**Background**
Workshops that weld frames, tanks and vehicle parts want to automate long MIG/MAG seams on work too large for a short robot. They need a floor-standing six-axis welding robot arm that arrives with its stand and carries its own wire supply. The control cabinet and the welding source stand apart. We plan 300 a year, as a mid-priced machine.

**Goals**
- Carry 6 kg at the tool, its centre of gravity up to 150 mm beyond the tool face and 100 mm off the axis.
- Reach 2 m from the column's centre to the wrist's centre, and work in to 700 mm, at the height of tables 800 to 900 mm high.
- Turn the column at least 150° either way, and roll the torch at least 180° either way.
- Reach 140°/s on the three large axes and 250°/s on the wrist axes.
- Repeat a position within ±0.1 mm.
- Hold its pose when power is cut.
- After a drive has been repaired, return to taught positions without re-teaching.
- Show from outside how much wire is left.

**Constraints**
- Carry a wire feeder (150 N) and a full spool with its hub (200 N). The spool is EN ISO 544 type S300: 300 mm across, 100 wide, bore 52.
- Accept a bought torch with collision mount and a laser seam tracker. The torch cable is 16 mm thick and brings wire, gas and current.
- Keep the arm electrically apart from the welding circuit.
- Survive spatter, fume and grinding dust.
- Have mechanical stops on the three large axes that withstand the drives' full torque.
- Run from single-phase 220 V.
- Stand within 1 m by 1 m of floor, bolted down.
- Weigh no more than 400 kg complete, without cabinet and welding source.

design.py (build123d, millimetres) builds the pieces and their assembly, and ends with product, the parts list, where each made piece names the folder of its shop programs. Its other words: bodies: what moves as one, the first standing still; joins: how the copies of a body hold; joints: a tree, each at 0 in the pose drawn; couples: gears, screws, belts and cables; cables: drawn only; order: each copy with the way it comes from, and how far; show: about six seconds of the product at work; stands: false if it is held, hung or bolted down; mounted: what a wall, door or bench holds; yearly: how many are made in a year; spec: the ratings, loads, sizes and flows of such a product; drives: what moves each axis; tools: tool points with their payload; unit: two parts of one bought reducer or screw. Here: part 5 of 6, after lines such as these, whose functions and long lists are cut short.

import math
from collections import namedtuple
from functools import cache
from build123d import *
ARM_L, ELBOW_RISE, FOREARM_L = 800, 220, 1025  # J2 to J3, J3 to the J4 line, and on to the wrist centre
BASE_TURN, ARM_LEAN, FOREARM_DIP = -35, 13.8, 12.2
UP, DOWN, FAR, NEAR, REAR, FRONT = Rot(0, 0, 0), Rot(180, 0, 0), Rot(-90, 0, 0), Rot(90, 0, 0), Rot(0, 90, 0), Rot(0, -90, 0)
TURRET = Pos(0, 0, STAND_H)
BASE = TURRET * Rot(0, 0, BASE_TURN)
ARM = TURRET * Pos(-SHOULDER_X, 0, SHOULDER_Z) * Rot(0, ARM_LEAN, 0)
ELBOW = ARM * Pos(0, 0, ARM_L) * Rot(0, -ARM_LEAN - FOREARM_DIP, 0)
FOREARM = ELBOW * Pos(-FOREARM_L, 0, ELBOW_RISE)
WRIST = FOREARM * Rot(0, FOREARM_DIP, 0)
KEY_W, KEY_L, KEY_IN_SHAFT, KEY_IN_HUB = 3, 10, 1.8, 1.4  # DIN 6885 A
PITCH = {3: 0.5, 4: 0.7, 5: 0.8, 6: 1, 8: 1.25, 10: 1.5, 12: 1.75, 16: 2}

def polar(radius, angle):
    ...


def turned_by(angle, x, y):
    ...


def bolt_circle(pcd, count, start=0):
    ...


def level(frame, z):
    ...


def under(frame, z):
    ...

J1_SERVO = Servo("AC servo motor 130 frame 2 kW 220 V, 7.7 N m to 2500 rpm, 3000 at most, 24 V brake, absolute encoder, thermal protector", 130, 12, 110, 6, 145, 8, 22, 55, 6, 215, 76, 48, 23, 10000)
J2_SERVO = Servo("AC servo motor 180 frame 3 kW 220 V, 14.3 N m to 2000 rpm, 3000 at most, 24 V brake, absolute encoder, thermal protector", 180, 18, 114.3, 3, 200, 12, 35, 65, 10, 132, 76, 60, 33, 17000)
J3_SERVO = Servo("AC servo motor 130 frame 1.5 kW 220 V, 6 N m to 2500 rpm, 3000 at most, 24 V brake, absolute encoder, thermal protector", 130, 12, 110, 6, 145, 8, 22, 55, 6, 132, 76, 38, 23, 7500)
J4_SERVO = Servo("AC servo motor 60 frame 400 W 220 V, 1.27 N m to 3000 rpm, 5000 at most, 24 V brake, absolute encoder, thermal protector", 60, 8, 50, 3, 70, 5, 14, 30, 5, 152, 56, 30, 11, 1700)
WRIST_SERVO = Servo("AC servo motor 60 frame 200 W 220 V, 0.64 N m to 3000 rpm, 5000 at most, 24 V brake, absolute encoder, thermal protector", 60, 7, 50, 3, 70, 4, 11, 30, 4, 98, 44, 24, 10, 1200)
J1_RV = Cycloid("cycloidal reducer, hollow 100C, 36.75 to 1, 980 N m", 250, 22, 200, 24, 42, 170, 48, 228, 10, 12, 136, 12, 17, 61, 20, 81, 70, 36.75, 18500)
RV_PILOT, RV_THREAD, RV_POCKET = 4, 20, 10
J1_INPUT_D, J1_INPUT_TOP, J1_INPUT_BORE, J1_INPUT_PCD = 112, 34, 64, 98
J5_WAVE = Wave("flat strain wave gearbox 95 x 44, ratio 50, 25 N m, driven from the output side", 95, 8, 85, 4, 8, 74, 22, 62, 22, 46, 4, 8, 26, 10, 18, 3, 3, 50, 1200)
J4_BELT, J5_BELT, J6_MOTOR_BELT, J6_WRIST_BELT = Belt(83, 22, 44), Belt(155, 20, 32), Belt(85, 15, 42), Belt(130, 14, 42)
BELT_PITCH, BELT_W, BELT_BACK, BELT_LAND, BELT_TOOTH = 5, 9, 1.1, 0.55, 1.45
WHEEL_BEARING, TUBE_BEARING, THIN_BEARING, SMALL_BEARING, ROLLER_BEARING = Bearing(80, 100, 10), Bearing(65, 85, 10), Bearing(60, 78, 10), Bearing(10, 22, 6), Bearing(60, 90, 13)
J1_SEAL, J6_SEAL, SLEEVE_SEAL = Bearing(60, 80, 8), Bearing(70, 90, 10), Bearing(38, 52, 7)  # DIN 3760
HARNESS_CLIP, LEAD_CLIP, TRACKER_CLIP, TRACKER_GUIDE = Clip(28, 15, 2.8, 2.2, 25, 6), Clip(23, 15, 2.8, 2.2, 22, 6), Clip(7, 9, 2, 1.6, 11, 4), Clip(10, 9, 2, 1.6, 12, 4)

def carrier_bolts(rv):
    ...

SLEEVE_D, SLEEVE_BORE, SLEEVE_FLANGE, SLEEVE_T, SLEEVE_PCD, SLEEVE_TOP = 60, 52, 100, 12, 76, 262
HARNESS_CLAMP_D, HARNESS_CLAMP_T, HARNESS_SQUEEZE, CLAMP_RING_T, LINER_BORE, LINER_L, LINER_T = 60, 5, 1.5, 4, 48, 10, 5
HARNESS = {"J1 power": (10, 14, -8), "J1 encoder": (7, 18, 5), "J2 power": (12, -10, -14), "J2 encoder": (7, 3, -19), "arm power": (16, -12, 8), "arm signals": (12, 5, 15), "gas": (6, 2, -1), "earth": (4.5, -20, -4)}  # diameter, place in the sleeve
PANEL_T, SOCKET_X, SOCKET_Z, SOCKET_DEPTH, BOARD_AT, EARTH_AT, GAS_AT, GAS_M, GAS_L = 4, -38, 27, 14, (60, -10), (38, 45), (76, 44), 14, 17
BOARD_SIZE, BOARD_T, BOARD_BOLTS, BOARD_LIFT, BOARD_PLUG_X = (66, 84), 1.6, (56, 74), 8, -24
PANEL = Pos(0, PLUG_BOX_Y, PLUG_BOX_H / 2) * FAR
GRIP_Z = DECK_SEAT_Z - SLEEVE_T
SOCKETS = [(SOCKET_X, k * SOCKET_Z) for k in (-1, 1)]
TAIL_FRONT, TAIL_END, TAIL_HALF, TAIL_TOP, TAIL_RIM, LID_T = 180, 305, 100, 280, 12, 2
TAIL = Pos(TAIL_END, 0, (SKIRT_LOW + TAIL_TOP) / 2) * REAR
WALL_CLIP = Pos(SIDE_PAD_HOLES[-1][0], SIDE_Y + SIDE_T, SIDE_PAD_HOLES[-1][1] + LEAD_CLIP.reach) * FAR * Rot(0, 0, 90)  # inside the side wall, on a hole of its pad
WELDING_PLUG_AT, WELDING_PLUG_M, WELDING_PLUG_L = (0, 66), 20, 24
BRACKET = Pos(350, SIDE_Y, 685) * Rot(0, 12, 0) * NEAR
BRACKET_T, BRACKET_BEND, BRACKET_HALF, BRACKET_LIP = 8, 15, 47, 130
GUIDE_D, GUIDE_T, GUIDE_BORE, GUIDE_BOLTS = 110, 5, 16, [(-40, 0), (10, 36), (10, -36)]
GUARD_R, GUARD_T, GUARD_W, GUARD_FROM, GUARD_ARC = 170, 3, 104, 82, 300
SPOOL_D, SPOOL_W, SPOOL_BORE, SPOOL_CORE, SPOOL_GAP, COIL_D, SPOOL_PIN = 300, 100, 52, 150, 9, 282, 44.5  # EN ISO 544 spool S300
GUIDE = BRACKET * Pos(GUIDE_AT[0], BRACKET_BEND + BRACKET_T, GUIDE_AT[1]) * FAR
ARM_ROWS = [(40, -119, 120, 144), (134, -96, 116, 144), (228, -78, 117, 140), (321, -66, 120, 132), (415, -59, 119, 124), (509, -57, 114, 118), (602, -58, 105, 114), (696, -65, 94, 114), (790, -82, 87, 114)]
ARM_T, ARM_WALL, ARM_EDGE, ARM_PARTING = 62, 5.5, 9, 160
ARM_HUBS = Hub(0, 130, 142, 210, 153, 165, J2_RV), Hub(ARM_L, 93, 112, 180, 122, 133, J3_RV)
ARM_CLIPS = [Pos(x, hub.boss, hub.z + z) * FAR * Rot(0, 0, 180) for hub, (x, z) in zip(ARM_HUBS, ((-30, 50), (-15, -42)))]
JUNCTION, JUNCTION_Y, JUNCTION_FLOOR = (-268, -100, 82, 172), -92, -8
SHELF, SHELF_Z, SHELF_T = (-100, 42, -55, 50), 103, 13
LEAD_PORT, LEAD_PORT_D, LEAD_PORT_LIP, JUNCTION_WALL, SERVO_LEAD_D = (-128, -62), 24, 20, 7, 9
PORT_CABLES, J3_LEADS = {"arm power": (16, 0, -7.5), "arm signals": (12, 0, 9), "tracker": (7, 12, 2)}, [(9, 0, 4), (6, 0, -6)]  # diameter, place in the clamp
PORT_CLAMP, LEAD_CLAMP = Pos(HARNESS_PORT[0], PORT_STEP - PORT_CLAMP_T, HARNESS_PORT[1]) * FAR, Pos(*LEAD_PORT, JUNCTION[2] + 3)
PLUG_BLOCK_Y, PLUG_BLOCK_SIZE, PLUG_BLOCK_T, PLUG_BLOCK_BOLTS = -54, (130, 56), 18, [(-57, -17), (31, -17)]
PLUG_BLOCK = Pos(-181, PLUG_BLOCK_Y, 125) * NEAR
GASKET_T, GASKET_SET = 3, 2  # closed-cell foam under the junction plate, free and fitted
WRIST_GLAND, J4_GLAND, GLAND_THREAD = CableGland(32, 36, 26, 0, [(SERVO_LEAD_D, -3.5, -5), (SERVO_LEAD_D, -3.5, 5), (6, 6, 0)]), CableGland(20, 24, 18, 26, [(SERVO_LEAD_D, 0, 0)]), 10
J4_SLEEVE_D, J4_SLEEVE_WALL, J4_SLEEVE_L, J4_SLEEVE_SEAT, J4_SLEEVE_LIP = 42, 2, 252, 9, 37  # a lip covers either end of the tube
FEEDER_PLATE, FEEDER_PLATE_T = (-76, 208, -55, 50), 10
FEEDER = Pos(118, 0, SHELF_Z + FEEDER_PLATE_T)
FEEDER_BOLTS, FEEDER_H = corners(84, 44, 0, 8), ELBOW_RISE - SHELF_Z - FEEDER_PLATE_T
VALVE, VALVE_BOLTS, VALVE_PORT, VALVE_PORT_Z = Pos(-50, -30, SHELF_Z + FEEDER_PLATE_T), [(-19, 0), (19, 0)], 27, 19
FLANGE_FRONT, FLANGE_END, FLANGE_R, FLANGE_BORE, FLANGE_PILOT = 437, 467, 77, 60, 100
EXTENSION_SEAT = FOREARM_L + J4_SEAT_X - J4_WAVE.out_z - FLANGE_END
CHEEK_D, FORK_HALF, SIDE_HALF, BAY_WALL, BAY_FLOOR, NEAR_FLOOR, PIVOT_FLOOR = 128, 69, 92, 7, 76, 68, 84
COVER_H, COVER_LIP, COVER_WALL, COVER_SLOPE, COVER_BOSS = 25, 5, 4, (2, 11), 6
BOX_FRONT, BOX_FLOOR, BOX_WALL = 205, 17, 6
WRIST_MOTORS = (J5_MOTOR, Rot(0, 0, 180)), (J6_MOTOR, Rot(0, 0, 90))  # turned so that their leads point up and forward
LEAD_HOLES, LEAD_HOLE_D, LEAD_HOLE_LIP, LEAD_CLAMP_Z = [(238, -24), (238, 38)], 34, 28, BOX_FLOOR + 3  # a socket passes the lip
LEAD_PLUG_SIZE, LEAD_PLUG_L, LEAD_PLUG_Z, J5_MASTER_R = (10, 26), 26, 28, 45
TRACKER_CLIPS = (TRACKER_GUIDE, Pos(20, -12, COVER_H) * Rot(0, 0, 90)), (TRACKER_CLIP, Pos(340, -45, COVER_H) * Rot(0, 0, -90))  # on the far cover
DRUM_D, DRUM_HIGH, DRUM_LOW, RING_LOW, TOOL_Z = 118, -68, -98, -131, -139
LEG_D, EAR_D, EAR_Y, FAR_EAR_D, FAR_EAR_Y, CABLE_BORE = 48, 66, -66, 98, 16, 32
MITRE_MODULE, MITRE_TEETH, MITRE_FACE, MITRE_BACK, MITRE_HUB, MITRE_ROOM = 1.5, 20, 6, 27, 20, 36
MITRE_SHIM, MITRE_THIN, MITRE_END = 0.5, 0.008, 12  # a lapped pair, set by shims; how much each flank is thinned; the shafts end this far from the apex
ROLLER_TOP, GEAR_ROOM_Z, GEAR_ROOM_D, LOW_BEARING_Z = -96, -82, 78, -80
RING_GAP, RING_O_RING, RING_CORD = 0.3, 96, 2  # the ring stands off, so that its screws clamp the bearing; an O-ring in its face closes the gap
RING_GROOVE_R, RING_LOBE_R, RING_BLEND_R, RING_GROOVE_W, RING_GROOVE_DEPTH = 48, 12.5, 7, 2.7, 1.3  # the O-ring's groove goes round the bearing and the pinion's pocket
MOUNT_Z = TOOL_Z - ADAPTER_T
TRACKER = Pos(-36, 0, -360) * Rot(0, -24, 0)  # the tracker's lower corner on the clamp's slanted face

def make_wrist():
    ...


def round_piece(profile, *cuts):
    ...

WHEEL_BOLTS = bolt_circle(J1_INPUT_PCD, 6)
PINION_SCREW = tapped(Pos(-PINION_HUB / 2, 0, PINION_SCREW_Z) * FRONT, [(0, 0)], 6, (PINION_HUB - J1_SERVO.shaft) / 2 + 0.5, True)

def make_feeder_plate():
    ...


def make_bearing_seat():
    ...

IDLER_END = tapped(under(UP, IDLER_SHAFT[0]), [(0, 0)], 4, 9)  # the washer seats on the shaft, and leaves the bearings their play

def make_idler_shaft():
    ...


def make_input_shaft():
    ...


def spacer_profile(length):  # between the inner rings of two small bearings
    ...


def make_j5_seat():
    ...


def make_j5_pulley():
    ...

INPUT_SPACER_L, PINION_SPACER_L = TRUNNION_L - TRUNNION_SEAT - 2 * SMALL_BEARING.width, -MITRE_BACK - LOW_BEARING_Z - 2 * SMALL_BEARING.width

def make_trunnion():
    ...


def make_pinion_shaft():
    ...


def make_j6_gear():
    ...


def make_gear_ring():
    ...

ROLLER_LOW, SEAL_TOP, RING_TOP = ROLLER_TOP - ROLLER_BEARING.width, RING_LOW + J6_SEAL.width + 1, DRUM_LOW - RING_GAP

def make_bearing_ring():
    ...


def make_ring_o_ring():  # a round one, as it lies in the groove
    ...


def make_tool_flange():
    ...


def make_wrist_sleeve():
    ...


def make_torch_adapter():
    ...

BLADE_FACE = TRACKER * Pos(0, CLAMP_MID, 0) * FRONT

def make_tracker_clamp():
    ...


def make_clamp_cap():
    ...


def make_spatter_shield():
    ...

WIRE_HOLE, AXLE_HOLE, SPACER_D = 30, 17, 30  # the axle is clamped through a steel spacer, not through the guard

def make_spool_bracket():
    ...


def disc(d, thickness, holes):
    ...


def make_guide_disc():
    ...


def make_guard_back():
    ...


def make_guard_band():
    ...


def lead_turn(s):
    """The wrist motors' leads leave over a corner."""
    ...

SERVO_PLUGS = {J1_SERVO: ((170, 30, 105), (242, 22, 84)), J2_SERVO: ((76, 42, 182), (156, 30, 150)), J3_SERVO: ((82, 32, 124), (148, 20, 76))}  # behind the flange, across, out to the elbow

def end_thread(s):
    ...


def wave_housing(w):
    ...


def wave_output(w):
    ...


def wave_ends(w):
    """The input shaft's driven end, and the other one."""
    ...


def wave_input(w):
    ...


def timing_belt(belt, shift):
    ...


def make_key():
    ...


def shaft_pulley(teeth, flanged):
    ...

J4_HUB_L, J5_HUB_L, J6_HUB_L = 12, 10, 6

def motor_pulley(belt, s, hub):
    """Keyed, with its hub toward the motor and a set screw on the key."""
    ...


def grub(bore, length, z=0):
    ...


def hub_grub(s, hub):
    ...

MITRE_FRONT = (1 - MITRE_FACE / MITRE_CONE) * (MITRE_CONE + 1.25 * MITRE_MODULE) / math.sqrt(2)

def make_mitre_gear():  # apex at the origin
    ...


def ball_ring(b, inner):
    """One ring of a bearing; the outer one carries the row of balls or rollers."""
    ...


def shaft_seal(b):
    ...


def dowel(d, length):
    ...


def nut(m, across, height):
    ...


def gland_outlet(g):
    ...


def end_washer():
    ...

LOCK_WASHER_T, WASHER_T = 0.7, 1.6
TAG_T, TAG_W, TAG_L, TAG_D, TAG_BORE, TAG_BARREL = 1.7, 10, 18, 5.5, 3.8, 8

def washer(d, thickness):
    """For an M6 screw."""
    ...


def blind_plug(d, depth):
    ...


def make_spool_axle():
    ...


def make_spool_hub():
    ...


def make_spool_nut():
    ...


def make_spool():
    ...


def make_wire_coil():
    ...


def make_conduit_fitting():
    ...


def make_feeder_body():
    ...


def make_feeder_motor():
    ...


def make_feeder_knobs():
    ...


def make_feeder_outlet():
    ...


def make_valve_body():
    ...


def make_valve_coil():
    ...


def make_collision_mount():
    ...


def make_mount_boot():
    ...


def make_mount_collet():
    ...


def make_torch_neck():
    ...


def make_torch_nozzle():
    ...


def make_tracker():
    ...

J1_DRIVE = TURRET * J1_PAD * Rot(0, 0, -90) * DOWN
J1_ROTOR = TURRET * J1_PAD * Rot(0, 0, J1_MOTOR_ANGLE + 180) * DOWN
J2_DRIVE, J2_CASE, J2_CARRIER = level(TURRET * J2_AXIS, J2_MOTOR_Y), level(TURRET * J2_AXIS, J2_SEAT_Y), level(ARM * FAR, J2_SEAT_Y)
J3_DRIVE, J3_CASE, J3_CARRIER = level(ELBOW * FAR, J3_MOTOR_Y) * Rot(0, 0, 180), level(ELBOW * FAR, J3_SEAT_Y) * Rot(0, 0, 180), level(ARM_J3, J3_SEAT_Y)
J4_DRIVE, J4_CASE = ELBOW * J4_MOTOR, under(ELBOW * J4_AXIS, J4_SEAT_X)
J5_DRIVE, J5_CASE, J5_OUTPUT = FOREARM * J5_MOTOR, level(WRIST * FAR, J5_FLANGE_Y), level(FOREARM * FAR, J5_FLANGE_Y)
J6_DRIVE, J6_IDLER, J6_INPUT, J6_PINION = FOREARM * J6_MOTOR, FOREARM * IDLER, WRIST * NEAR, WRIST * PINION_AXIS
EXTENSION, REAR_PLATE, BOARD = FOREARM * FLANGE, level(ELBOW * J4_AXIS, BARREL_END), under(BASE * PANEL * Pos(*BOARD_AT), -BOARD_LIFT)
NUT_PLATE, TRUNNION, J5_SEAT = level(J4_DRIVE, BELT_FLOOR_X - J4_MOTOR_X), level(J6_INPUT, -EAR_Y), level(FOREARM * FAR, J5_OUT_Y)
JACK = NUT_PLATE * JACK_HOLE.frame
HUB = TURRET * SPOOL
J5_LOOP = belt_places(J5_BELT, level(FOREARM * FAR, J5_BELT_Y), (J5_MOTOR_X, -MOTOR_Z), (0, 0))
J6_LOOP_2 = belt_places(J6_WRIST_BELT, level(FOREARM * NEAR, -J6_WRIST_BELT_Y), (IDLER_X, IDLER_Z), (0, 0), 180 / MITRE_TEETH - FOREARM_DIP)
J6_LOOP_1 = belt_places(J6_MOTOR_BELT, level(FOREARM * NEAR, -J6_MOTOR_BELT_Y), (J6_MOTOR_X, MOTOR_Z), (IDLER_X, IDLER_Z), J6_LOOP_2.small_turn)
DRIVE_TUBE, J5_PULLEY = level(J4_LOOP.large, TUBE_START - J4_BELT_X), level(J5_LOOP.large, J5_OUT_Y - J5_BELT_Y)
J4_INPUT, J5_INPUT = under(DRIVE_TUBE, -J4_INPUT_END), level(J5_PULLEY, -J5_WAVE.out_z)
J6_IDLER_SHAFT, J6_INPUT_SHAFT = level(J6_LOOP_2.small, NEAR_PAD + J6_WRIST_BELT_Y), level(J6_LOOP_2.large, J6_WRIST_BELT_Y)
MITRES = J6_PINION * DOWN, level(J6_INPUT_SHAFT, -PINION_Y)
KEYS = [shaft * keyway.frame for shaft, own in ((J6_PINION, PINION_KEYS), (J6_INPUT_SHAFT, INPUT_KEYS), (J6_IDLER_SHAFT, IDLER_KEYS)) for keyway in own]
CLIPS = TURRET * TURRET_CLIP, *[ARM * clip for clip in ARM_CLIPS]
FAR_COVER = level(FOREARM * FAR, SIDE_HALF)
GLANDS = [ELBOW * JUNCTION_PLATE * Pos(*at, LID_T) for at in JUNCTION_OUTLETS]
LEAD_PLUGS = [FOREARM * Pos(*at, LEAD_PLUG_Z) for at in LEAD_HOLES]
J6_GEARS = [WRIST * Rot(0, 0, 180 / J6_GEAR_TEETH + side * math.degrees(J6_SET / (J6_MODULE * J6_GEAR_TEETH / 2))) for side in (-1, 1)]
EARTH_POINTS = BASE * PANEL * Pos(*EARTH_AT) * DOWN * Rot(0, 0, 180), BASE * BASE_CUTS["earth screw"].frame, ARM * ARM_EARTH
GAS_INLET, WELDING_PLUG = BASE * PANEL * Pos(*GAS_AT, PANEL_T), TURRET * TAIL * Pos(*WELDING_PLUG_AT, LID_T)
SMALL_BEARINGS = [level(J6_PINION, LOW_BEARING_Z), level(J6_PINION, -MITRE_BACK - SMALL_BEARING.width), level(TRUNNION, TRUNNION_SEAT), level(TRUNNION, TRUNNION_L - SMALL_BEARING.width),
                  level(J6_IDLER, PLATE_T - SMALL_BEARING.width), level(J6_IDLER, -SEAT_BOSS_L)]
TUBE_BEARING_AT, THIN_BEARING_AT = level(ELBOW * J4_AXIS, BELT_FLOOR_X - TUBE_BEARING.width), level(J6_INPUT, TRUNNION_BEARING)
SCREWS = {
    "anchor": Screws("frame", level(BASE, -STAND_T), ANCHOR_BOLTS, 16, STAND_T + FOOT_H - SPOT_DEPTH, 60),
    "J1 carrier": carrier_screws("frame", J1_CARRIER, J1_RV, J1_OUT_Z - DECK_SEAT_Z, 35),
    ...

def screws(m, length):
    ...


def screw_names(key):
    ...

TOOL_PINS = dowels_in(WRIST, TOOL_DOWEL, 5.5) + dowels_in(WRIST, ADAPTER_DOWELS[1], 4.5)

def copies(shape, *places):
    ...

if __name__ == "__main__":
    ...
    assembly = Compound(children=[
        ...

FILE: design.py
        J5_LOOP.belt * timing_belt(J5_BELT, J5_LOOP.shift),  # J5 belt-1
        J5_LOOP.small * motor_pulley(J5_BELT, WRIST_SERVO, J5_HUB_L),  # J5 motor pulley-1
        J5_LOOP.small * hub_grub(WRIST_SERVO, J5_HUB_L),  # J5 motor pulley screw-1
        J5_PULLEY * make_j5_pulley(),  # J5 pulley-1
        J5_SEAT * make_j5_seat(),  # J5 seat-1
        J5_CASE * wave_housing(J5_WAVE),  # J5 reducer housing-1
        J5_OUTPUT * wave_output(J5_WAVE),  # J5 reducer output-1
        J5_INPUT * wave_input(J5_WAVE),  # J5 reducer input-1
        J6_LOOP_1.belt * timing_belt(J6_MOTOR_BELT, J6_LOOP_1.shift),  # J6 motor belt-1
        J6_LOOP_2.belt * timing_belt(J6_WRIST_BELT, J6_LOOP_2.shift),  # J6 wrist belt-1
        J6_LOOP_1.small * motor_pulley(J6_MOTOR_BELT, WRIST_SERVO, J6_HUB_L),  # J6 motor pulley-1
        J6_LOOP_1.small * hub_grub(WRIST_SERVO, J6_HUB_L),  # J6 motor pulley screw-1
        J6_LOOP_2.small * shaft_pulley(J6_WRIST_BELT.small, True),  # Small idler pulley-1
        J6_LOOP_2.small * grub(SMALL_BEARING.bore, 3),  # Small idler pulley screw-1
        *copies(shaft_pulley(J6_WRIST_BELT.large, False), J6_LOOP_1.large, J6_LOOP_2.large),  # Large pulley
        *copies(grub(SMALL_BEARING.bore, 10), J6_LOOP_1.large, J6_LOOP_2.large),  # Large pulley screw
        J6_IDLER * make_bearing_seat(),  # Bearing seat-1
        J6_IDLER_SHAFT * make_idler_shaft(),  # Idler shaft-1
        J6_IDLER * IDLER_END.frame * end_washer(),  # Idler washer-1
        *copies(ball_ring(SMALL_BEARING, True), *SMALL_BEARINGS),  # Small bearing inner ring
        *copies(ball_ring(SMALL_BEARING, False), *SMALL_BEARINGS),  # Small bearing outer ring
        TRUNNION * make_trunnion(),  # Trunnion-1
        THIN_BEARING_AT * ball_ring(THIN_BEARING, True),  # Thin bearing inner ring-1
        THIN_BEARING_AT * ball_ring(THIN_BEARING, False),  # Thin bearing outer ring-1
        level(SMALL_BEARINGS[2], SMALL_BEARING.width) * round_piece(spacer_profile(INPUT_SPACER_L)),  # Input spacer-1
        level(SMALL_BEARINGS[0], SMALL_BEARING.width) * round_piece(spacer_profile(PINION_SPACER_L)),  # Pinion spacer-1
        J6_INPUT_SHAFT * make_input_shaft(),  # J6 input shaft-1
        *copies(make_key(), *[level(keyway, -KEY_IN_SHAFT) for keyway in KEYS]),  # Key
        *copies(make_mitre_gear(), *MITRES),  # Mitre gear
        *copies(end_washer(), *[under(mitre, MITRE_FRONT) for mitre in MITRES]),  # Mitre washer
        *copies(disc(16, MITRE_SHIM, [([(0, 0)], SMALL_BEARING.bore + 0.1)]), *[under(mitre, MITRE_BACK) for mitre in MITRES]),  # Mitre shim
        WRIST * make_wrist(),  # Wrist housing-1
        level(J6_PINION, EAR_D / 2 + 1) * blind_plug(MITRE_ROOM, 7),  # Wrist cap-1
        J6_PINION * make_pinion_shaft(),  # J6 pinion shaft-1
        J6_GEARS[0] * make_j6_gear(),  # J6 gear-1
        J6_GEARS[1] * make_gear_ring(),  # J6 gear ring-1
        level(WRIST, ROLLER_LOW) * ball_ring(ROLLER_BEARING, True),  # Roller bearing inner ring-1
        level(WRIST, ROLLER_LOW) * ball_ring(ROLLER_BEARING, False),  # Roller bearing outer ring-1
        WRIST * make_bearing_ring(),  # J6 bearing ring-1
        level(WRIST, RING_TOP - RING_GROOVE_DEPTH + RING_CORD / 2) * make_ring_o_ring(),  # Ring O-ring-1
        under(WRIST, GEAR_ROOM_Z + SLEEVE_SEAL.width) * shaft_seal(SLEEVE_SEAL),  # Sleeve seal-1
        level(WRIST, SEAL_TOP - J6_SEAL.width) * shaft_seal(J6_SEAL),  # J6 oil seal-1
        WRIST * make_tool_flange(),  # Tool flange-1
        WRIST * make_wrist_sleeve(),  # Wrist sleeve-1
        WRIST * make_torch_adapter(),  # Torch adapter-1
        *copies(dowel(4, 10), *TOOL_PINS),  # Tool dowel
        WRIST * make_collision_mount(),  # Torch mount-1
        WRIST * make_mount_boot(),  # Torch boot-1
        WRIST * make_mount_collet(),  # Torch collet-1
        WRIST * make_torch_neck(),  # Torch neck-1
        WRIST * make_torch_nozzle(),  # Torch nozzle-1
        WRIST * make_tracker_clamp(),  # Tracker clamp-1
        WRIST * make_clamp_cap(),  # Clamp cap-1
        WRIST * TRACKER * make_tracker(),  # Seam tracker-1
        WRIST * BLADE_FACE * make_spatter_shield(),  # Spatter shield-1
        level(ELBOW, SHELF_Z) * make_feeder_plate(),  # Feeder plate-1
        *copies(washer(12, WASHER_T), *[SCREWS[key].frame * Pos(*at, FEEDER_PLATE_T) for key in ("feeder", "shelf") for at in SCREWS[key].points]),  # Feeder washer
        ELBOW * FEEDER * make_feeder_body(),  # Feeder body-1
        ELBOW * FEEDER * make_feeder_motor(),  # Feeder motor-1
        ELBOW * FEEDER * make_feeder_knobs(),  # Feeder knobs-1
        ELBOW * FEEDER * make_feeder_outlet(),  # Feeder outlet-1
        ELBOW * VALVE * make_valve_body(),  # Gas valve body-1
        ELBOW * VALVE * make_valve_coil(),  # Gas valve coil-1
        TURRET * BRACKET * make_spool_bracket(),  # Spool bracket-1
        TURRET * GUIDE * make_guide_disc(),  # Guide disc-1
        level(TURRET * GUIDE, GUIDE_T) * make_conduit_fitting(),  # Conduit fitting-1
        TURRET * GUIDE * DOWN * nut(GUIDE_BORE, 24, 8),  # Fitting nut-1
        HUB * disc(SPACER_D, GUARD_T, [([(0, 0)], AXLE_HOLE)]),  # Guard spacer-1
        HUB * make_guard_back(),  # Guard back-1
        level(HUB, GUARD_T) * Rot(0, 0, GUARD_FROM) * make_guard_band(),  # Guard band-1
        HUB * make_spool_axle(),  # Spool axle-1
        under(HUB, -BRACKET_T) * nut(16, 24, 14.8),  # Axle nut-1
        HUB * make_spool_hub(),  # Spool hub-1
        level(HUB, SPOOL_GAP) * make_spool(),  # Spool-1
        level(HUB, SPOOL_GAP) * make_wire_coil(),  # Wire coil-1
        level(HUB, SPOOL_GAP + SPOOL_W) * make_spool_nut(),  # Spool nut-1
        *screws(3, 6),  # Screw M3x6
        *screws(3, 8),  # Screw M3x8
        *screws(3, 12),  # Screw M3x12
        *screws(3, 30),  # Screw M3x30
        *screws(4, 8),  # Screw M4x8
        *screws(4, 10),  # Screw M4x10
        *screws(4, 12),  # Screw M4x12
        *screws(4, 16),  # Screw M4x16
        *screws(4, 20),  # Screw M4x20
        *screws(4, 25),  # Screw M4x25
        *screws(4, 30),  # Screw M4x30
        *screws(4, 60),  # Screw M4x60
        *screws(5, 10),  # Screw M5x10
        *screws(5, 12),  # Screw M5x12
        *screws(5, 16),  # Screw M5x16
        *screws(5, 20),  # Screw M5x20
        *screws(5, 25),  # Screw M5x25
        *screws(6, 10),  # Screw M6x10
        *screws(6, 12),  # Screw M6x12
        *screws(6, 20),  # Screw M6x20
        *screws(6, 30),  # Screw M6x30
        *screws(8, 20),  # Screw M8x20
        *screws(8, 25),  # Screw M8x25
        *screws(8, 30),  # Screw M8x30
        *screws(8, 35),  # Screw M8x35
        *screws(8, 45),  # Screw M8x45
        *screws(10, 35),  # Screw M10x35
        *screws(10, 40),  # Screw M10x40
        *screws(12, 30),  # Screw M12x30
        *screws(12, 35),  # Screw M12x35
        *screws(16, 60),  # Screw M16x60
    ])


# ================================================================ product
def made(folder, material, finish, **more):
    return {"folder": folder, "material": material, "finish": finish, **more}


def bought(name, material, finish, grams, **more):
    return {"bought": name, "material": material, "finish": finish, "grams": round(grams, 1), **more}


def threads(points, m, start, end, frame=UP, male=False, pitch=None):
    return [{"male": male, "d": m, "pitch": pitch or PITCH[m], "from": spot(frame, x, y, start), "to": spot(frame, x, y, end)} for x, y in points]


def spot(frame, x=0, y=0, z=0):
    return [round(v, 3) for v in (frame * Pos(x, y, z)).position]


def way(frame, sign=1):
    return [round(sign * v, 6) for v in Axis(frame).direction]


def servo_pieces(name, s):
    tip = {"threads": threads([(0, 0)], end_thread(s), s.reach, s.reach - 20)} if s in SERVO_PLUGS else {}
    pieces = {f"{name} motor case": bought(s.name, "aluminium", "black paint", 0.26 * s.grams), f"{name} motor stator": bought(s.name, "electrical steel and copper", "copper", 0.36 * s.grams),
              f"{name} motor brake": bought(s.name, "steel", "blackened steel", 0.13 * s.grams), f"{name} motor encoder": bought(s.name, "FR4", "green plastic", 0.0019 * 1.6 * math.pi * (s.cap_d / 2) ** 2),
              f"{name} motor rotor": bought(s.name, "steel", "bright steel", (0.22 if s in SERVO_PLUGS else 0.24) * s.grams, **tip)}
    return pieces | ({f"{name} motor plugs": bought(s.name, "aluminium", "#3c4028 paint", 0.02 * s.grams)} if s in SERVO_PLUGS else {})


def rv_pieces(name, rv):
    wheel = {"threads": threads(WHEEL_BOLTS, 5, -J1_INPUT_TOP, 8 - J1_INPUT_TOP)} if rv is J1_RV else {}
    part = lambda share, finish="bright steel", **more: bought(rv.name, "alloy steel", finish, share * rv.grams, **more)
    return {f"{name} reducer case": part(0.43, "blackened steel"), f"{name} reducer bearings": part(0.03),
            f"{name} reducer lip": bought(rv.name, "rubber NBR", "black rubber", 0.002 * rv.grams), f"{name} reducer O-ring": bought(rv.name, "rubber NBR", "black rubber", 0.027 * rv.spigot),
            f"{name} reducer carrier": part(0.3, threads=threads(carrier_bolts(rv), rv.out_m, rv.out_z, rv.out_z - RV_THREAD)), f"{name} reducer discs": part(0.17, "grey steel"), f"{name} reducer cranks": part(0.04),
            f"{name} reducer input": part(0.026, **wheel)}


def wave_pieces(name, w):
    driven, free = wave_ends(w)
    return {f"{name} reducer housing": bought(w.name, "alloy steel", "grey steel", 0.55 * w.grams),
            f"{name} reducer output": bought(w.name, "bearing steel", "bright steel", 0.28 * w.grams, threads=threads(bolt_circle(w.out_pcd, w.out_n), w.out_m, w.out_z, w.out_z - 2.2 * w.out_m)),
            f"{name} reducer input": bought(w.name, "alloy steel", "bright steel", 0.17 * w.grams, threads=threads(bolt_circle(w.in_pcd, w.in_n), w.in_m, driven, driven + math.copysign(8, free)))}


def bearing_pieces(name, kind, b, grams):
    return {f"{name} bearing {ring} ring": bought(f"{kind} {b.bore} x {b.od} x {b.width}", "bearing steel", "ground steel", share * grams) for ring, share in (("inner", 0.42), ("outer", 0.58))}


def pulley_pieces(name, teeth, bore, grams):
    sold = f"timing pulley HTD 5M, {teeth} teeth, 9 mm belt, bore {bore}, {'with' if teeth < 30 else 'no'} flanges, with keyway and set screw"
    return {name: bought(sold, *(("steel", "blackened steel") if teeth < 16 else ("aluminium", "aluminium")), grams), f"{name} screw": bought(sold, "steel", "blackened steel", 0.2)}


def clip_piece(c, grams):
    return bought(f"P-clip DIN 3016, {c.d} mm, band {c.width} wide, rubber-lined steel, M{c.m}", "steel", "zinc steel", grams)


def gland_pieces(name, g, grams):
    return {name: bought(f"{'elbow ' * bool(g.elbow)}cable gland M{g.m} x 1.5, IP68, with an insert for cables of {' + '.join(str(d) for d, *_ in g.cables)} mm", "PA6", "black plastic", grams, threads=threads([(0, 0)], g.m, 0, -GLAND_THREAD, male=True, pitch=1.5)),
            f"{name} nut": bought(f"lock nut M{g.m} x 1.5 for a cable gland", "PA6", "black plastic", grams / 8, threads=threads([(0, 0)], g.m, 0, 4, pitch=1.5))}


def belt_piece(belt):
    return bought(f"timing belt HTD 5M, 9 wide, endless, {belt.teeth * BELT_PITCH} long, {belt.teeth} teeth", "rubber", "black rubber", 0.18 * belt.teeth, flexible=True)


def one(*names):
    return [f"{name}-1" for name in names]


def several(name, count):
    return [f"{name}-{k + 1}" for k in range(count)]


def stator_side(name, k=1):
    return [f"{name} motor {part}-{k}" for part in ("case", "stator", "brake", "encoder") + ("plugs",) * (name in ("J1", "J2", "J3"))]


def motor(name, k=1):
    return stator_side(name, k) + [f"{name} motor rotor-{k}"]


def rv_outside(name):
    return one(*[f"{name} reducer {part}" for part in ("case", "bearings", "lip", "O-ring")])


def rv_inside(name):
    return one(*[f"{name} reducer {part}" for part in ("carrier", "discs", "cranks")])


def cycloid(name):
    return rv_outside(name) + rv_inside(name) + one(f"{name} reducer input")


def wave(name):
    return one(*[f"{name} reducer {part}" for part in ("housing", "output", "input")])


def bearing(name, k=1):
    return [f"{name} bearing inner ring-{k}", f"{name} bearing outer ring-{k}"]


def with_screw(name, k=1):
    return [f"{name}-{k}", f"{name} screw-{k}"]


def put(names, frame=None, travel=0, sign=1):
    return {"put": [names] if isinstance(names, str) else names} | ({"from": way(frame, sign), "travel": travel} if frame else {})


def drive_in(key):
    return put(screw_names(key), SCREWS[key].frame, SCREWS[key].length + 1)


def key_in(k):
    return put(f"Key-{k}", KEYS[k - 1], KEY_W + 1)


def group(name, *steps):
    return {"group": name, "steps": list(steps)}


def hinge(name, on, moves, frame, sign=1, **more):
    return {"name": name, "type": "hinge", "on": on, "moves": moves, "at": spot(frame), "axis": way(frame, sign), **more}


def cable(d, *stations, finish="black rubber"):
    """Each station: the body, its frame, a point and the way that the cable runs there."""
    return {"d": d, "finish": finish, "through": [[body, spot(frame, *at), [round(v, 4) for v in ((frame * Pos(*toward)).position - frame.position).normalized()]] for body, frame, points in stations for at, toward in points]}


RED, BLACK = "#d9261c paint", "black paint"
TORCH, WIRE_DRIVE, GAS_VALVE = "air-cooled robot MIG torch 350 A with collision mount and NC switch", "MIG feeder unit 24 V 80 W", "gas solenoid valve 24 V 5 W"
REEL, REEL_HUB, MITRE = "welding wire 1.2 mm, 15 kg on a spool S300", "spool hub with friction brake", "mitre gear module 1.5, 20 teeth, hardened, lapped in pairs, bore 10, with keyway"
TORCH_PARTS, FEEDER_PARTS = one("Torch mount", "Torch boot", "Torch collet", "Torch neck", "Torch nozzle"), one("Feeder body", "Feeder motor", "Feeder knobs", "Feeder outlet")
J1_ANGLE, J3_ANGLE, J5_ANGLE = -90 - BASE_TURN, -ARM_LEAN - FOREARM_DIP, FOREARM_DIP - 90  # as drawn, from each axis's zero

PLUGS, FEEDER_WASHERS, GLAND_PARTS = several("Grease plug", 9), several("Feeder washer", 8), one("Wrist lead gland", "Wrist lead gland nut", "J4 lead gland", "J4 lead gland nut")
TURRET_PLUGS, ARM_PLUGS, ELBOW_PLUG, DRAIN_PLUG, WRIST_PLUGS = PLUGS[:3], PLUGS[3:5], PLUGS[5], PLUGS[6], PLUGS[7:]
BODIES = {
    "frame": one("Base", "Stand top") + rv_inside("J1"),
    "turret": one("Turret", "J1 oil seal", "Wheel bearing outer ring", "Cable box lid", "Grommet", "Welding plug", "Welding plug nut", "Harness clip", "Motor lead clip", "J1 stop pin", "J1 stop sleeve")
    + one("Spool bracket", "Guide disc", "Conduit fitting", "Fitting nut", "Guard back", "Guard band", "Guard spacer", "Spool axle", "Axle nut")
    + TURRET_PLUGS + several("Motor O-ring", 2) + rv_outside("J1") + rv_outside("J2") + stator_side("J1") + stator_side("J2"),
    "J1 input": one("J1 reducer input", "J1 wheel", "Wheel bearing inner ring"),
    "J1 rotor": one("J1 motor rotor", "J1 pinion", "Pinion set screw"),
    "spool": one("Spool hub", "Spool", "Wire coil", "Spool nut"),
    "J2 rotor": one("J2 motor rotor", "J2 reducer input"),
    "lower arm": one("Lower arm") + several("Buffer", 2) + several("Buffer bush", 4) + several("Buffer pin", 2) + ARM_PLUGS + ["Harness clip-2", "Harness clip-3", "Earth tag-3", "Earth washer-3"] + rv_inside("J2") + rv_inside("J3"),
    "elbow": one("Elbow housing", "Port clamp", "J3 lead clamp", "Plug block", "Junction plate", "Junction gasket", "J4 reducer housing", "Tube bearing outer ring", "J4 nut plate", "Jack screw", "Jack nut", "J4 belt", "Rear plate", "Sleeve bush", "Feeder plate", "Gas valve body", "Gas valve coil")
    + [ELBOW_PLUG, "Motor O-ring-3"] + GLAND_PARTS + FEEDER_PARTS + FEEDER_WASHERS + rv_outside("J3") + stator_side("J3") + stator_side("J4"),
    "J3 rotor": one("J3 motor rotor", "J3 reducer input"),
    "J4 input": one("J4 reducer input", "J4 drive tube", "Tube bearing inner ring"),
    "J4 rotor": one("J4 motor rotor") + with_screw("J4 motor pulley"),
    "forearm": one("Forearm", "Extension", "J4 reducer output", "J4 sleeve", "Near cover", "Far cover", "J5 belt", "J6 motor belt", "J6 wrist belt", "J5 seat", "J5 reducer output", "Bearing seat")
    + one("Forearm dowel", "Tracker lead guide", "Tracker lead clip", "Thin bearing outer ring") + several("Wrist lead plug", 2)
    + several("Access plug", 3) + several("Wrist lead clamp", 2) + several("Motor plate", 2) + stator_side("Wrist") + stator_side("Wrist", 2) + ["Small bearing outer ring-5", "Small bearing outer ring-6"],
    "J5 input": one("J5 reducer input", "J5 pulley"),
    "J5 rotor": one("Wrist motor rotor") + with_screw("J5 motor pulley"),
    "J6 rotor": ["Wrist motor rotor-2"] + with_screw("J6 motor pulley"),
    "J6 idler": one("Idler shaft", "Idler washer") + ["Key-4", "Key-5"] + with_screw("Large pulley") + with_screw("Small idler pulley") + ["Small bearing inner ring-5", "Small bearing inner ring-6"],
    "wrist": one("Wrist housing", "Wrist cap", "J5 reducer housing", "Trunnion", "J6 bearing ring", "J6 oil seal", "Sleeve seal", "Ring O-ring", "Roller bearing outer ring", "Thin bearing inner ring")
    + several("Small bearing outer ring", 4) + WRIST_PLUGS,
    "J6 input": one("J6 input shaft", "Input spacer") + ["Key-2", "Key-3", "Mitre gear-2", "Mitre shim-2", "Mitre washer-2"] + with_screw("Large pulley", 2) + ["Small bearing inner ring-3", "Small bearing inner ring-4"],
    "J6 pinion": one("J6 pinion shaft", "Pinion spacer", "Key", "Mitre gear", "Mitre shim", "Mitre washer") + several("Small bearing inner ring", 2),
    "flange": one("Tool flange", "Wrist sleeve", "J6 gear", "J6 gear ring", "Roller bearing inner ring", "Torch adapter", "Tracker clamp", "Clamp cap", "Seam tracker", "Spatter shield") + several("Tool dowel", 2) + TORCH_PARTS,
}
for key, screw_set in SCREWS.items():
    BODIES[screw_set.body] += screw_names(key)

ORDER = [
    put(several("Stand foot", 4)), put(several("Stand leg", 4), UP, 20), *[put(rail, UP, 90) for rail in several("Stand rail", 4)], put("Stand top-1", UP, 20),
    put(several("Base dowel", 2), UP, 18), put("Base-1", UP, 20), drive_in("anchor"), put(several("Anchor nut", 4), DOWN, 22), put("Carrier O-ring-1", UP, 10),
    group("J1 drive", put(cycloid("J1")), put("J1 wheel-1", UP, 10), drive_in("J1 wheel"), put(bearing("Wheel"), UP, 15), put("Turret-1", UP, 100), drive_in("J1 case"), put("J1 oil seal-1", UP, 12),
          put("J1 stop pin-1", DOWN, 30), put("J1 stop sleeve-1", DOWN, 32)),
    put("@J1 drive", UP, 90), drive_in("J1 carrier"), put("Sleeve O-ring-1", DOWN, 6), put("J1 sleeve-1", DOWN, 190), put("Harness clamp-1", DOWN, 12), put("Harness clamp-2", DOWN, 8), put("Clamp ring-1", DOWN, 6), drive_in("J1 sleeve"),
    put(DRAIN_PLUG, DOWN, 28), put("Sleeve liner-1", UP, 14), put("Motor lead clip-1", FAR, 5), drive_in("wall clip"),
    group("J1 motor", put(motor("J1")), put("J1 pinion-1", DOWN, 45), put("Pinion set screw-1", J1_ROTOR * PINION_SCREW.frame, 12)),
    put("Motor O-ring-1", UP, 6), put("@J1 motor", UP, 80), drive_in("J1 motor"), put(TURRET_PLUGS[:2], UP, 12), put(TURRET_PLUGS[2], REAR, 12),
    group("panel", put("Connector panel-1"), put(one("Power socket", "Signal socket"), BASE * PANEL, 20), drive_in("sockets"), put("Gas inlet-1", GAS_INLET, 20), put("Gas inlet nut-1", BOARD, 16),
          put("Earth washer-1", BASE * PANEL, 5), drive_in("panel earth"), put("Earth tag-1", BOARD, 8), put("Earth nut-1", BOARD, 8),
          put(several("Standoff", 4), BOARD, 6), put("Battery board-1", BOARD, 10), drive_in("board")),
    put("Earth tag-2", BASE * PANEL, 8), put("Earth washer-2", BASE * PANEL, 8), drive_in("base earth"), put("@panel", BASE * PANEL, 40), drive_in("panel"),
    group("cable box", put("Cable box lid-1"), put("Welding plug-1", REAR, 26), put("Welding plug nut-1", FRONT, 24), put("Grommet-1", REAR, 8)), put("@cable box", REAR, 26), drive_in("tail"),
    put(cycloid("J2"), FAR, 110), drive_in("J2 case"), put("Motor O-ring-2", NEAR, 6), put(motor("J2"), NEAR, 70), drive_in("J2 motor"), drive_in("J2 input"),
    group("lower arm", put("Lower arm-1"), put(several("Buffer pin", 2), NEAR, 26), put(several("Buffer", 2), NEAR, 34), put(several("Buffer bush", 4), NEAR, 36), drive_in("J2 buffer"), drive_in("J3 buffer")),
    put("@lower arm", FAR, 50), drive_in("J2 carrier"),
    group("elbow", put("Elbow housing-1"), put(cycloid("J3"), FAR, 45), drive_in("J3 case"), put("Motor O-ring-3", NEAR, 6), put(motor("J3"), NEAR, 60), drive_in("J3 motor"), drive_in("J3 input"),
          put(wave("J4"), J4_CASE, 60), drive_in("J4 case"),
          group("drive tube", put("J4 drive tube-1"), put(bearing("Tube"), J4_CASE, 150)), put("@drive tube", DRIVE_TUBE, 185), drive_in("drive tube"),
          put("Port clamp-1", NEAR, 16), put("J3 lead clamp-1", ELBOW, 10), put("Plug block-1", NEAR, 40), drive_in("plug block"), put(ELBOW_PLUG, ELBOW * REAR, 12), put("Junction gasket-1", NEAR, 5),
          group("junction lid", put("Junction plate-1"), put(GLAND_PARTS[::2], NEAR, 12), put(GLAND_PARTS[1::2], FAR, 10)), put("@junction lid", NEAR, 12), drive_in("junction"),
          group("tensioner", put("Jack screw-1"), put("Jack nut-1", JACK, 12, -1), put("J4 nut plate-1", JACK, 10, -1)), put("@tensioner", NUT_PLATE, 36),
          group("J4 motor", put(motor("J4")), put(with_screw("J4 motor pulley"), J4_DRIVE, 25)), put("@J4 motor", J4_CASE, 38), drive_in("J4 motor"), {"put": ["J4 belt-1"], "in_place": "wound"}),
    put("@elbow", NEAR, 50), drive_in("J3 carrier"), put(ARM_PLUGS, FAR, 12),
    put("Harness clip-1", UP, 5), drive_in("turret clip"), put(["Harness clip-2", "Harness clip-3"], FAR, 12), drive_in("J2 clip"), drive_in("J3 clip"),
    put("Earth tag-3", FAR, 8), put("Earth washer-3", FAR, 8), drive_in("arm earth"),
    put("Extension-1", J4_CASE, 20), drive_in("extension"), put("J4 sleeve-1", DRIVE_TUBE, J4_SLEEVE_L + 5),
    put("Rear plate-1", REAR_PLATE, 15), drive_in("rear plate"), put("Sleeve bush-1", REAR_PLATE, 15), drive_in("bush"),
    put("Forearm dowel-1", J4_CASE, 10), put("Forearm-1", J4_CASE, 10), put(screw_names("forearm"), J4_CASE, FLANGE_END - BOX_FRONT + 20), put(several("Access plug", 3), J4_CASE, 10), put(several("Wrist lead clamp", 2), FOREARM, 8),
    put(several("Wrist lead plug", 2), FOREARM, 3),

    group("wrist", put("Wrist housing-1"), put(wave("J5"), FAR, 30), drive_in("J5 case"), put(bearing("Small", 2), UP, 70), put("Sleeve seal-1", DOWN, 26),
          group("pinion", put("J6 pinion shaft-1"), put(bearing("Small"), UP, 72), put("Pinion spacer-1", UP, 66)), put("@pinion", DOWN, 90),
          put("Mitre shim-1", UP, 65), key_in(1), put("Mitre gear-1", UP, 65), put("Mitre washer-1", UP, 50), drive_in("pinion end"), put("Wrist cap-1", UP, 10),
          group("output", put("J6 bearing ring-1"), put(bearing("Roller"), UP, 15), put("J6 oil seal-1", DOWN, 14),
                group("tool flange", put("Tool flange-1"), put("Tool dowel-1", DOWN, 12)), put("@tool flange", DOWN, 36), put("J6 gear-1", UP, 8), put("J6 gear ring-1", UP, 5),
                drive_in("J6 gear"),  # on the bench, with both halves turned against a pinion at the housing's centre distance
                put("Wrist sleeve-1", DOWN, 76), put("Ring O-ring-1", UP, 8)),
          put("@output", DOWN, 34), drive_in("ring"), put(WRIST_PLUGS, UP, 12)),
    put("@wrist", J4_CASE, 140), put("J5 seat-1", FAR, 32), drive_in("J5 output"), drive_in("J5 seat"),
    group("trunnion", put("Trunnion-1"), put(bearing("Thin"), FAR, 24), put(bearing("Small", 3), FAR, 16), put("Input spacer-1", NEAR, 16), put(bearing("Small", 4), NEAR, 8), put("J6 input shaft-1", NEAR, 40),
          put("Mitre shim-2", FAR, 18), key_in(2), key_in(3), put("Mitre gear-2", FAR, 20), put("Mitre washer-2", FAR, 5), drive_in("input end")),
    put("@trunnion", NEAR, 42), drive_in("trunnion"), put("J5 pulley-1", FAR, 32), drive_in("J5 pulley"), put(with_screw("Large pulley", 2), NEAR, 16),
    group("J5 motor", put("Motor plate-1"), put(motor("Wrist"), NEAR, 32), drive_in("J5 motor"), put(with_screw("J5 motor pulley"), FAR, 28)), put("@J5 motor", FAR, 140), drive_in("J5 plate"),
    group("J6 motor", put("Motor plate-2"), put(motor("Wrist", 2), FAR, 32), drive_in("J6 motor"), put(with_screw("J6 motor pulley"), NEAR, 28)), put("@J6 motor", NEAR, 150), drive_in("J6 plate"),
    group("idler", put("Bearing seat-1"), put(bearing("Small", 5), NEAR, 8), put(bearing("Small", 6), FAR, 8), put("Idler shaft-1", NEAR, 30), put("Idler washer-1", FAR, 4), drive_in("idler end"),
          key_in(4), key_in(5), put(with_screw("Large pulley"), NEAR, 32), put(with_screw("Small idler pulley"), NEAR, 16)), put("@idler", NEAR, 55), drive_in("idler seat"),
    *[{"put": [belt], "in_place": "wound"} for belt in one("J5 belt", "J6 motor belt", "J6 wrist belt")],
    put("Near cover-1", NEAR, 25), drive_in("near cover"), put("Far cover-1", FAR, 25), drive_in("far cover"), put(one("Tracker lead guide", "Tracker lead clip"), FAR, 5), drive_in("cover clips"),
    group("adapter", put("Torch adapter-1"), put("Tool dowel-2", DOWN, 7)), put("@adapter", DOWN, 10), drive_in("adapter"), put(TORCH_PARTS, DOWN, 10), drive_in("mount"),
    group("tracker", put("Tracker clamp-1"), put("Seam tracker-1", WRIST * BLADE_FACE, 10), drive_in("tracker"), put("Spatter shield-1", WRIST * BLADE_FACE, 5), drive_in("shield")),
    put("@tracker", FAR, 40), put("Clamp cap-1", NEAR, 15), drive_in("clamp"),
    group("feeder", put("Feeder plate-1"), put(FEEDER_PARTS, ELBOW, 10), put(FEEDER_WASHERS[:4], ELBOW, 5, -1), drive_in("feeder"), put(one("Gas valve body", "Gas valve coil"), ELBOW, 10), drive_in("valve")),
    put("@feeder", NEAR, 130), put(FEEDER_WASHERS[4:], ELBOW, 5), drive_in("shelf"),
    group("spool holder", put("Spool bracket-1"), group("guard", put("Guard back-1"), put("Guard band-1", NEAR, 10)), put("@guard", NEAR, 10), drive_in("guard"), put("Guard spacer-1", NEAR, 6),
          put(one("Spool axle", "Spool hub"), NEAR, 32), put("Axle nut-1", FAR, 20),
          group("guide", put("Guide disc-1"), put("Conduit fitting-1", TURRET * GUIDE, 32), put("Fitting nut-1", TURRET * GUIDE, 28, -1)), put("@guide", TURRET * GUIDE, 30), drive_in("guide")),
    put("@spool holder", NEAR, 30), drive_in("bracket"), put(one("Spool", "Wire coil"), NEAR, 125), put("Spool nut-1", NEAR, 22),
]

X, Y, Z = Vector(1, 0, 0), Vector(0, 1, 0), Vector(0, 0, 1)
PLUG_FACE_Y, SOCKET_BACK = PLUG_BLOCK_Y - PLUG_BLOCK_T, PANEL_T - SOCKET_DEPTH
GLANDS_BACK = JUNCTION_Y - GASKET_SET - LID_T - PLUG_FACE_Y
SIGNALS, POWER = [[(x + pin, y, SOCKET_BACK) for pin in (26, 0, -26)] for x, y in SOCKETS]


def from_base(name, start, *onward, **look):
    """From a place behind the panel, under the deck, through the clamp and up the J1 sleeve."""
    d, x, y = HARNESS[name]
    (u, v), high = turned_by(-BASE_TURN, x, y), -math.copysign(1, start[1])
    return cable(d, ("frame", BASE * PANEL, [(start, -Z)]),
                 ("frame", BASE, [((0.9 * start[0], 185, 45 + 14 * high), (0, -1, -0.2)), ((u, v + 62, 19 + 7 * high), -Y), ((u, v, GRIP_Z), Z), ((u, v, GRIP_Z + 2 * HARNESS_CLAMP_T + 4), Z)]),
                 ("turret", TURRET, [((x, y, SLEEVE_TOP + 8), Z)]), *onward, **look)


def to_plug(body, drive, servo, k):
    z, d, out = SERVO_PLUGS[servo][k]
    return body, drive, [((out, 1.3 * d, -z), -Y)]


def through_clip(body, frame, c, side=0, lift=0):
    return body, frame, [((-side, k * c.width / 2, c.d / 2 + c.band + lift), Y) for k in (-1, 1)]


def round_the_motor(side, lift):
    """The leads of J1 and J2 loop over the J1 motor to the clip on the side wall. They are laid straight with J1 at zero, and the 1.2 m from clamp to clip twists 145 degrees a metre at most."""
    return ("turret", TURRET, [((4 + side, -6 + lift, 470), Z), ((100, -6 + lift, 596 - side), X), ((196 - side, -36 + lift, 470), (0, -0.2, -1)), ((192 - side, -50 + lift, 385), -Z), ((110, -54 + lift, 298 + side), -X)]), through_clip("turret", TURRET * WALL_CLIP, LEAD_CLIP, side, lift)


def to_the_shoulder(side, lift):
    """The harness: a loop over the J1 motor, through the clip on the cable box, and round to the far side of the shoulder."""
    return (("turret", TURRET, [((side - 4, 30 + lift, 480), (0, 0.2, 1)), ((85, 60 + lift, 628 - side), X), ((205 - side, 20 + lift, 440), (0, -0.1, -1))]), through_clip("turret", CLIPS[0], HARNESS_CLIP, side, lift),
            ("turret", TURRET, [((120, 235 - side, 330 + lift), (-1, 0.6, 0.1)), ((-150 + side, 290 + lift, 400), (-0.7, 0, 1))]))


def up_the_arm(side, lift=0):
    """On up the hollow arm and out at the elbow, through the port of each hub, with a clip beside each joint."""
    ports = [(clip.position.X + side, hub.boss + HARNESS_CLIP.d / 2 + HARNESS_CLIP.band + lift, hub.z + k * (hub.r + 2)) for clip, hub, k in zip(ARM_CLIPS, ARM_HUBS, (1, -1))]
    inside = [((front + rear) / 2 + side - 20, near + ARM_T / 2 + 6 + lift, z) for z, front, rear, near in ARM_ROWS[3:-3:2]]
    return (*to_the_shoulder(side, lift), ("lower arm", ARM, [((side - 30, 232 + lift, -35), (0, -0.9, 1))]), through_clip("lower arm", CLIPS[1], HARNESS_CLIP, side, lift),
            ("lower arm", ARM, [(at, Z) for at in (ports[0], *inside, ports[1])]), through_clip("lower arm", CLIPS[2], HARNESS_CLIP, side, lift),
            ("elbow", ELBOW, [((side - 10, 200 - lift, 44 - lift), (-0.1, 1, 0.4)), ((-76, 275 + side, 52 - lift), (-1, 0.2, -0.1)), ((-194 + lift, 176, 61 + side), (-0.5, -1, 0.5))]))


def through_port(name):
    _, x, y = PORT_CABLES[name]
    return "elbow", ELBOW * PORT_CLAMP, [((x, y, 62), -Z), ((x, y, PLUG_BLOCK_Y - PORT_CLAMP.position.Y), -Z)]


def to_j3_motor(k, *onward):
    d, x, y = J3_LEADS[k]
    start = PLUG_BLOCK.position.Z - PLUG_BLOCK_SIZE[1] / 2 - LEAD_CLAMP.position.Z
    return cable(d, ("elbow", ELBOW * LEAD_CLAMP, [((x, y, start), -Z), ((x, y, -3), -Z)]), ("elbow", ELBOW, onward), to_plug("elbow", J3_DRIVE, J3_SERVO, k))


def from_gland(k, g, lead):
    """From the plug block out through a gland."""
    _, x, y = g.cables[lead]
    return "elbow", GLANDS[k], [((x, y, GLANDS_BACK), Z), ((x, y, g.height), Z)]


def to_wrist_plug(k):
    """From the junction box round the belt case, through the J4 sleeve beside the torch cable, and up through its clamp to a socket."""
    side, y, (x, end_y) = (-4.8, 4.8)[k], -12.6, LEAD_HOLES[k]
    return cable(SERVO_LEAD_D, from_gland(0, WRIST_GLAND, k),
                 ("elbow", ELBOW, [((-98, -164, 141 + side), X), ((-40, -110, 176 + side), (0.2, 1, 0.7)), ((-34, -52, 212 + side), (-0.2, 1, 0.3)), ((-74, y, ELBOW_RISE + side), -X)]),
                 ("forearm", FOREARM, [((FLANGE_END + EXTENSION_SEAT - 20, y, side), -X), ((FLANGE_FRONT + 130, 20 * k - 14, 30 * k - 14), -X), ((FLANGE_FRONT - 10, 34 * k - 16, 6 * k - 14), -X), ((x + 30, end_y, -10), -X), ((x, end_y, LEAD_CLAMP_Z), Z), ((x, end_y, LEAD_PLUG_Z), Z)]))


def from_wrist_plug(k, *between):
    """The motor's own lead."""
    motor, turn = WRIST_MOTORS[k]
    return cable(SERVO_LEAD_D, ("forearm", LEAD_PLUGS[k], [((0, 0, LEAD_PLUG_L), Z)]), ("forearm", FOREARM, between),
                 ("forearm", FOREARM * motor * turn * lead_turn(WRIST_SERVO), [((WRIST_SERVO.frame / 2 - 1, 0, -WRIST_SERVO.body - 9), -X)]))


def reserve(x, z, r, turns):
    """Turns of the tracker's lead on the far cover, which draw tighter as J5 and J6 take up cable through the guide."""
    return "forearm", FOREARM, [((x + polar(r, a - 90)[0], SIDE_HALF + COVER_H + 6 + a / 45, z + polar(r, a - 90)[1]), (polar(1, a)[0], 0, polar(1, a)[1])) for a in range(0, 360 * turns + 1, 90)]


def earth_wire(tag, *between):
    """6 mm2, from the earth contact of the power socket."""
    x, y = SOCKETS[1]
    return cable(4.5, ("frame", BASE * PANEL, [((x + 36, y, SOCKET_BACK), -Z), *between]), ("frame", tag, [((TAG_L, 0, TAG_D / 2), -X)]), finish="green plastic")


# Rails, all from the cabinet, which has the breaker, the residual current device and the 24 V fuses:
#   drives: 310 V DC link from 220 V single phase, 4.6 kVA; six servo drivers, cut by the two-channel stop relay
#     J1 11 A (33 peak), J2 17 A (51), J3 8 A (24): 2.5 mm2 cores, J2 on doubled pins; J4 2.8 A (8.4), J5 and J6 1.6 A (4.8): 0.75 mm2
#     J4 to J6 each have one torsion-rated hybrid lead, 9 across: 4 x 0.75 mm2, a brake pair and three screened encoder pairs
#   brakes: 24 V, 5 A in all, a relay each, in the motors' power cables; they close when the stop relay drops
#   earth: from the power socket by 6 mm2 to the panel, the base and the lower arm, and by a core of each motor's cable to turret, elbow and forearm
#   encoders: 5 V, 0.9 A, and RS-485 from each driver, which also reports the motor's thermal protector; 3.6 V from the battery board keeps their count
#   feeder 24 V 3.5 A, gas valve 24 V 0.2 A, tracker 24 V 0.3 A and the torch's NC switch (stop input): signal harness, from the I/O board
#   pins: power socket 21 for phases and 7 for brakes, of 32; signal socket 24 for encoders and 12 for the welding gear, of 40
#   welding current, 280 A at 60 % duty: from the welder to the plug on the cable box, by 35 mm2 to the feeder outlet, then the torch cable; it returns from the table
#   gas: from the inlet on the panel, with the harness to the valve, then to the feeder outlet and the torch cable
# Each cable is drawn as one line, without its cores; the torch cable holds wire, gas, current and the switch's two cores
CABLES = [
    from_base("J1 power", POWER[0], *round_the_motor(6.2, 0), ("turret", TURRET, [((-38, -44, 358), Z)]), to_plug("turret", J1_DRIVE, J1_SERVO, 0)),
    from_base("J1 encoder", SIGNALS[0], *round_the_motor(1.5, 7.8), ("turret", TURRET, [((-24, -34, 345), (0.1, 0.1, 1)), ((24, -26, 455), (0.4, 0, 1))]), to_plug("turret", J1_DRIVE, J1_SERVO, 1)),
    from_base("J2 power", POWER[1], *round_the_motor(-5.4, 0), ("turret", TURRET, [((-50, -56, 362), Z)]), to_plug("turret", J2_DRIVE, J2_SERVO, 0)),
    from_base("J2 encoder", SIGNALS[1], *round_the_motor(1.5, -7.8), ("turret", TURRET, [((-20, -61, 335), Z), ((16, -64, 405), (0.3, -0.5, 1)), ((-12, -112, 444), (-1, -0.6, 0.3))]), to_plug("turret", J2_DRIVE, J2_SERVO, 1)),
    from_base("arm power", POWER[2], *up_the_arm(-6), through_port("arm power")),  # power and brakes of J3 to J6
    from_base("arm signals", SIGNALS[2], *up_the_arm(8), through_port("arm signals")),  # their encoders, and the welding signals
    from_base("gas", (*GAS_AT, PANEL_T - GAS_L), *up_the_arm(2.5, 10.5), ("elbow", ELBOW, [((-160, 100, 112), (0.7, -0.5, 0.6)), ((-90, 82, 130), (1, -0.2, 0))]),
              ("elbow", ELBOW * VALVE, [((0, 65, VALVE_PORT_Z), -Y), ((0, VALVE_PORT, VALVE_PORT_Z), -Y)])),
    earth_wire(EARTH_POINTS[0], ((-34, 48, -40), (-0.4, 0.3, 1))), earth_wire(EARTH_POINTS[1], ((45, 0, -60), (0.5, -0.7, -0.5))),
    from_base("earth", (SOCKETS[1][0] - 36, SOCKETS[1][1], SOCKET_BACK), *to_the_shoulder(4, -9), ("lower arm", ARM, [((-18, 215, -42), (0.1, -1, 0.6))]),
              ("lower arm", EARTH_POINTS[2], [((TAG_L, 0, TAG_D / 2), -X)]), finish="green plastic"),
    cable(3, ("frame", BOARD, [((BOARD_PLUG_X, 0, BOARD_T + 7), Z), ((-45, 10, 36), -X)]), ("frame", BASE * PANEL, [((SOCKET_X + 34, -SOCKET_Z, SOCKET_BACK), Z)])),  # encoder back-up
    to_j3_motor(0), to_j3_motor(1, ((-102, -98, 50), (0.7, -0.9, -0.3))),  # J3 power and brake; encoder
    cable(SERVO_LEAD_D, from_gland(1, J4_GLAND, 0)),  # J4 power, brake and encoder: into its elbow gland, and out of it
    cable(SERVO_LEAD_D, ("elbow", GLANDS[1] * gland_outlet(J4_GLAND), [((0, 0, 0), Z)]), ("elbow", J4_DRIVE, [((J4_SERVO.frame / 2 - 1, 0, -J4_SERVO.body - 12), -X)])),
    to_wrist_plug(0), from_wrist_plug(0, ((256, -27, 85), (1, -0.1, 0.6))), to_wrist_plug(1), from_wrist_plug(1, ((276, 38, 93), X), ((335, 38, 93), X)),  # J5 and J6: power, brake and encoder
    cable(16, ("elbow", ELBOW * FEEDER, [((-150, 0, FEEDER_H), -X)]), ("forearm", FOREARM, [((FLANGE_END + EXTENSION_SEAT - 20, 0, 0), -X), ((BOX_FRONT, 0, 0), -X), ((50, 0, 26), -X)]),
          ("wrist", WRIST, [((-2, 0, -27), -Z), ((0, 0, DRUM_HIGH), -Z)]), ("flange", WRIST, [((0, 0, MOUNT_Z + 4), -Z)])),  # torch cable: its arch in the fork is the length that J5 takes when straight
    cable(7, ("flange", WRIST * TRACKER, [((-92, 0, 150), Z)]), ("wrist", WRIST, [((-205, 25, -90), (0.25, 0.3, 1)), ((-86, 116, 56), (1, 0.2, 0.15))]),
          through_clip("forearm", FAR_COVER * TRACKER_CLIPS[0][1] * Rot(0, 0, 180), TRACKER_GUIDE), reserve(200, 48, 38, 2), through_clip("forearm", FAR_COVER * TRACKER_CLIPS[1][1], TRACKER_CLIP),
          ("forearm", FOREARM, [((470, 128, 14), (1, 0, -0.4))]), ("elbow", ELBOW, [((-300, 150, 156), (1, 0.4, -0.1)), ((-200, 226, 160), (1, 0.3, -0.1)), ((-158, 186, 128), (-0.2, -1, -0.5)), ((-193, 125, 110), -Y)]),
          through_port("tracker")),  # seam tracker: outside, on the far side; a loop beside the barrel lets it wind on the extension as J4 turns
    cable(12, ("turret", TURRET * GUIDE, [((0, 0, GUIDE_T + 52), Z)]), ("turret", TURRET, [((560, -170, 895), (1, 0.15, 0.2)), ((900, -130, 880), (1, 0.1, 0)), ((1030, -70, 1010), (0, 0.2, 1)), ((720, 0, 1170), (-1, 0.1, 0.5))]),
          ("elbow", TURRET, [((520, 0, 1367), (-0.6, 0, 0.9)), ((400, 0, 1516), (-0.8, 0, 0.8))]), ("elbow", ELBOW * FEEDER, [((134, 0, FEEDER_H), -X)])),  # wire conduit: 2 m, for the 1.8 m that it spans at most
    cable(1.2, ("turret", HUB, [((*polar(COIL_D / 2, 10), 70), (-0.17, 1, 0))]), ("turret", TURRET * GUIDE, [((0, 0, GUIDE_T - 30), Z)]), finish="copper"),  # welding wire
    cable(11, ("turret", WELDING_PLUG, [((0, 0, -WELDING_PLUG_L), -Z), ((0, -WELDING_PLUG_AT[1] / 2, -62), -Y)]), ("turret", TURRET * TAIL, [((0, 0, -24), Z), ((0, 0, 8), Z), ((-70, 0, 58), -X)]),
          ("turret", TURRET, [((300, -20, 520), (-0.7, -0.2, 1)), ((212, -45, 490), -Z), ((262, -30, 420), X), ((300, -2, 480), (0, 0.1, 1)), ((283, 0, 869), (0.22, 0, 1))]),
          ("elbow", TURRET, [((415, 20, 1441), (0, 0, 1))]), ("elbow", ELBOW * FEEDER, [((120, 30, 140), (-1, 0, 0.6)), ((-10, 30, 186), -X), ((-85, 18, 178), (-1, -0.5, -0.6)), ((-114, 0, FEEDER_H + 24), -Z)])),  # welding current, its slack in a loop behind the spool
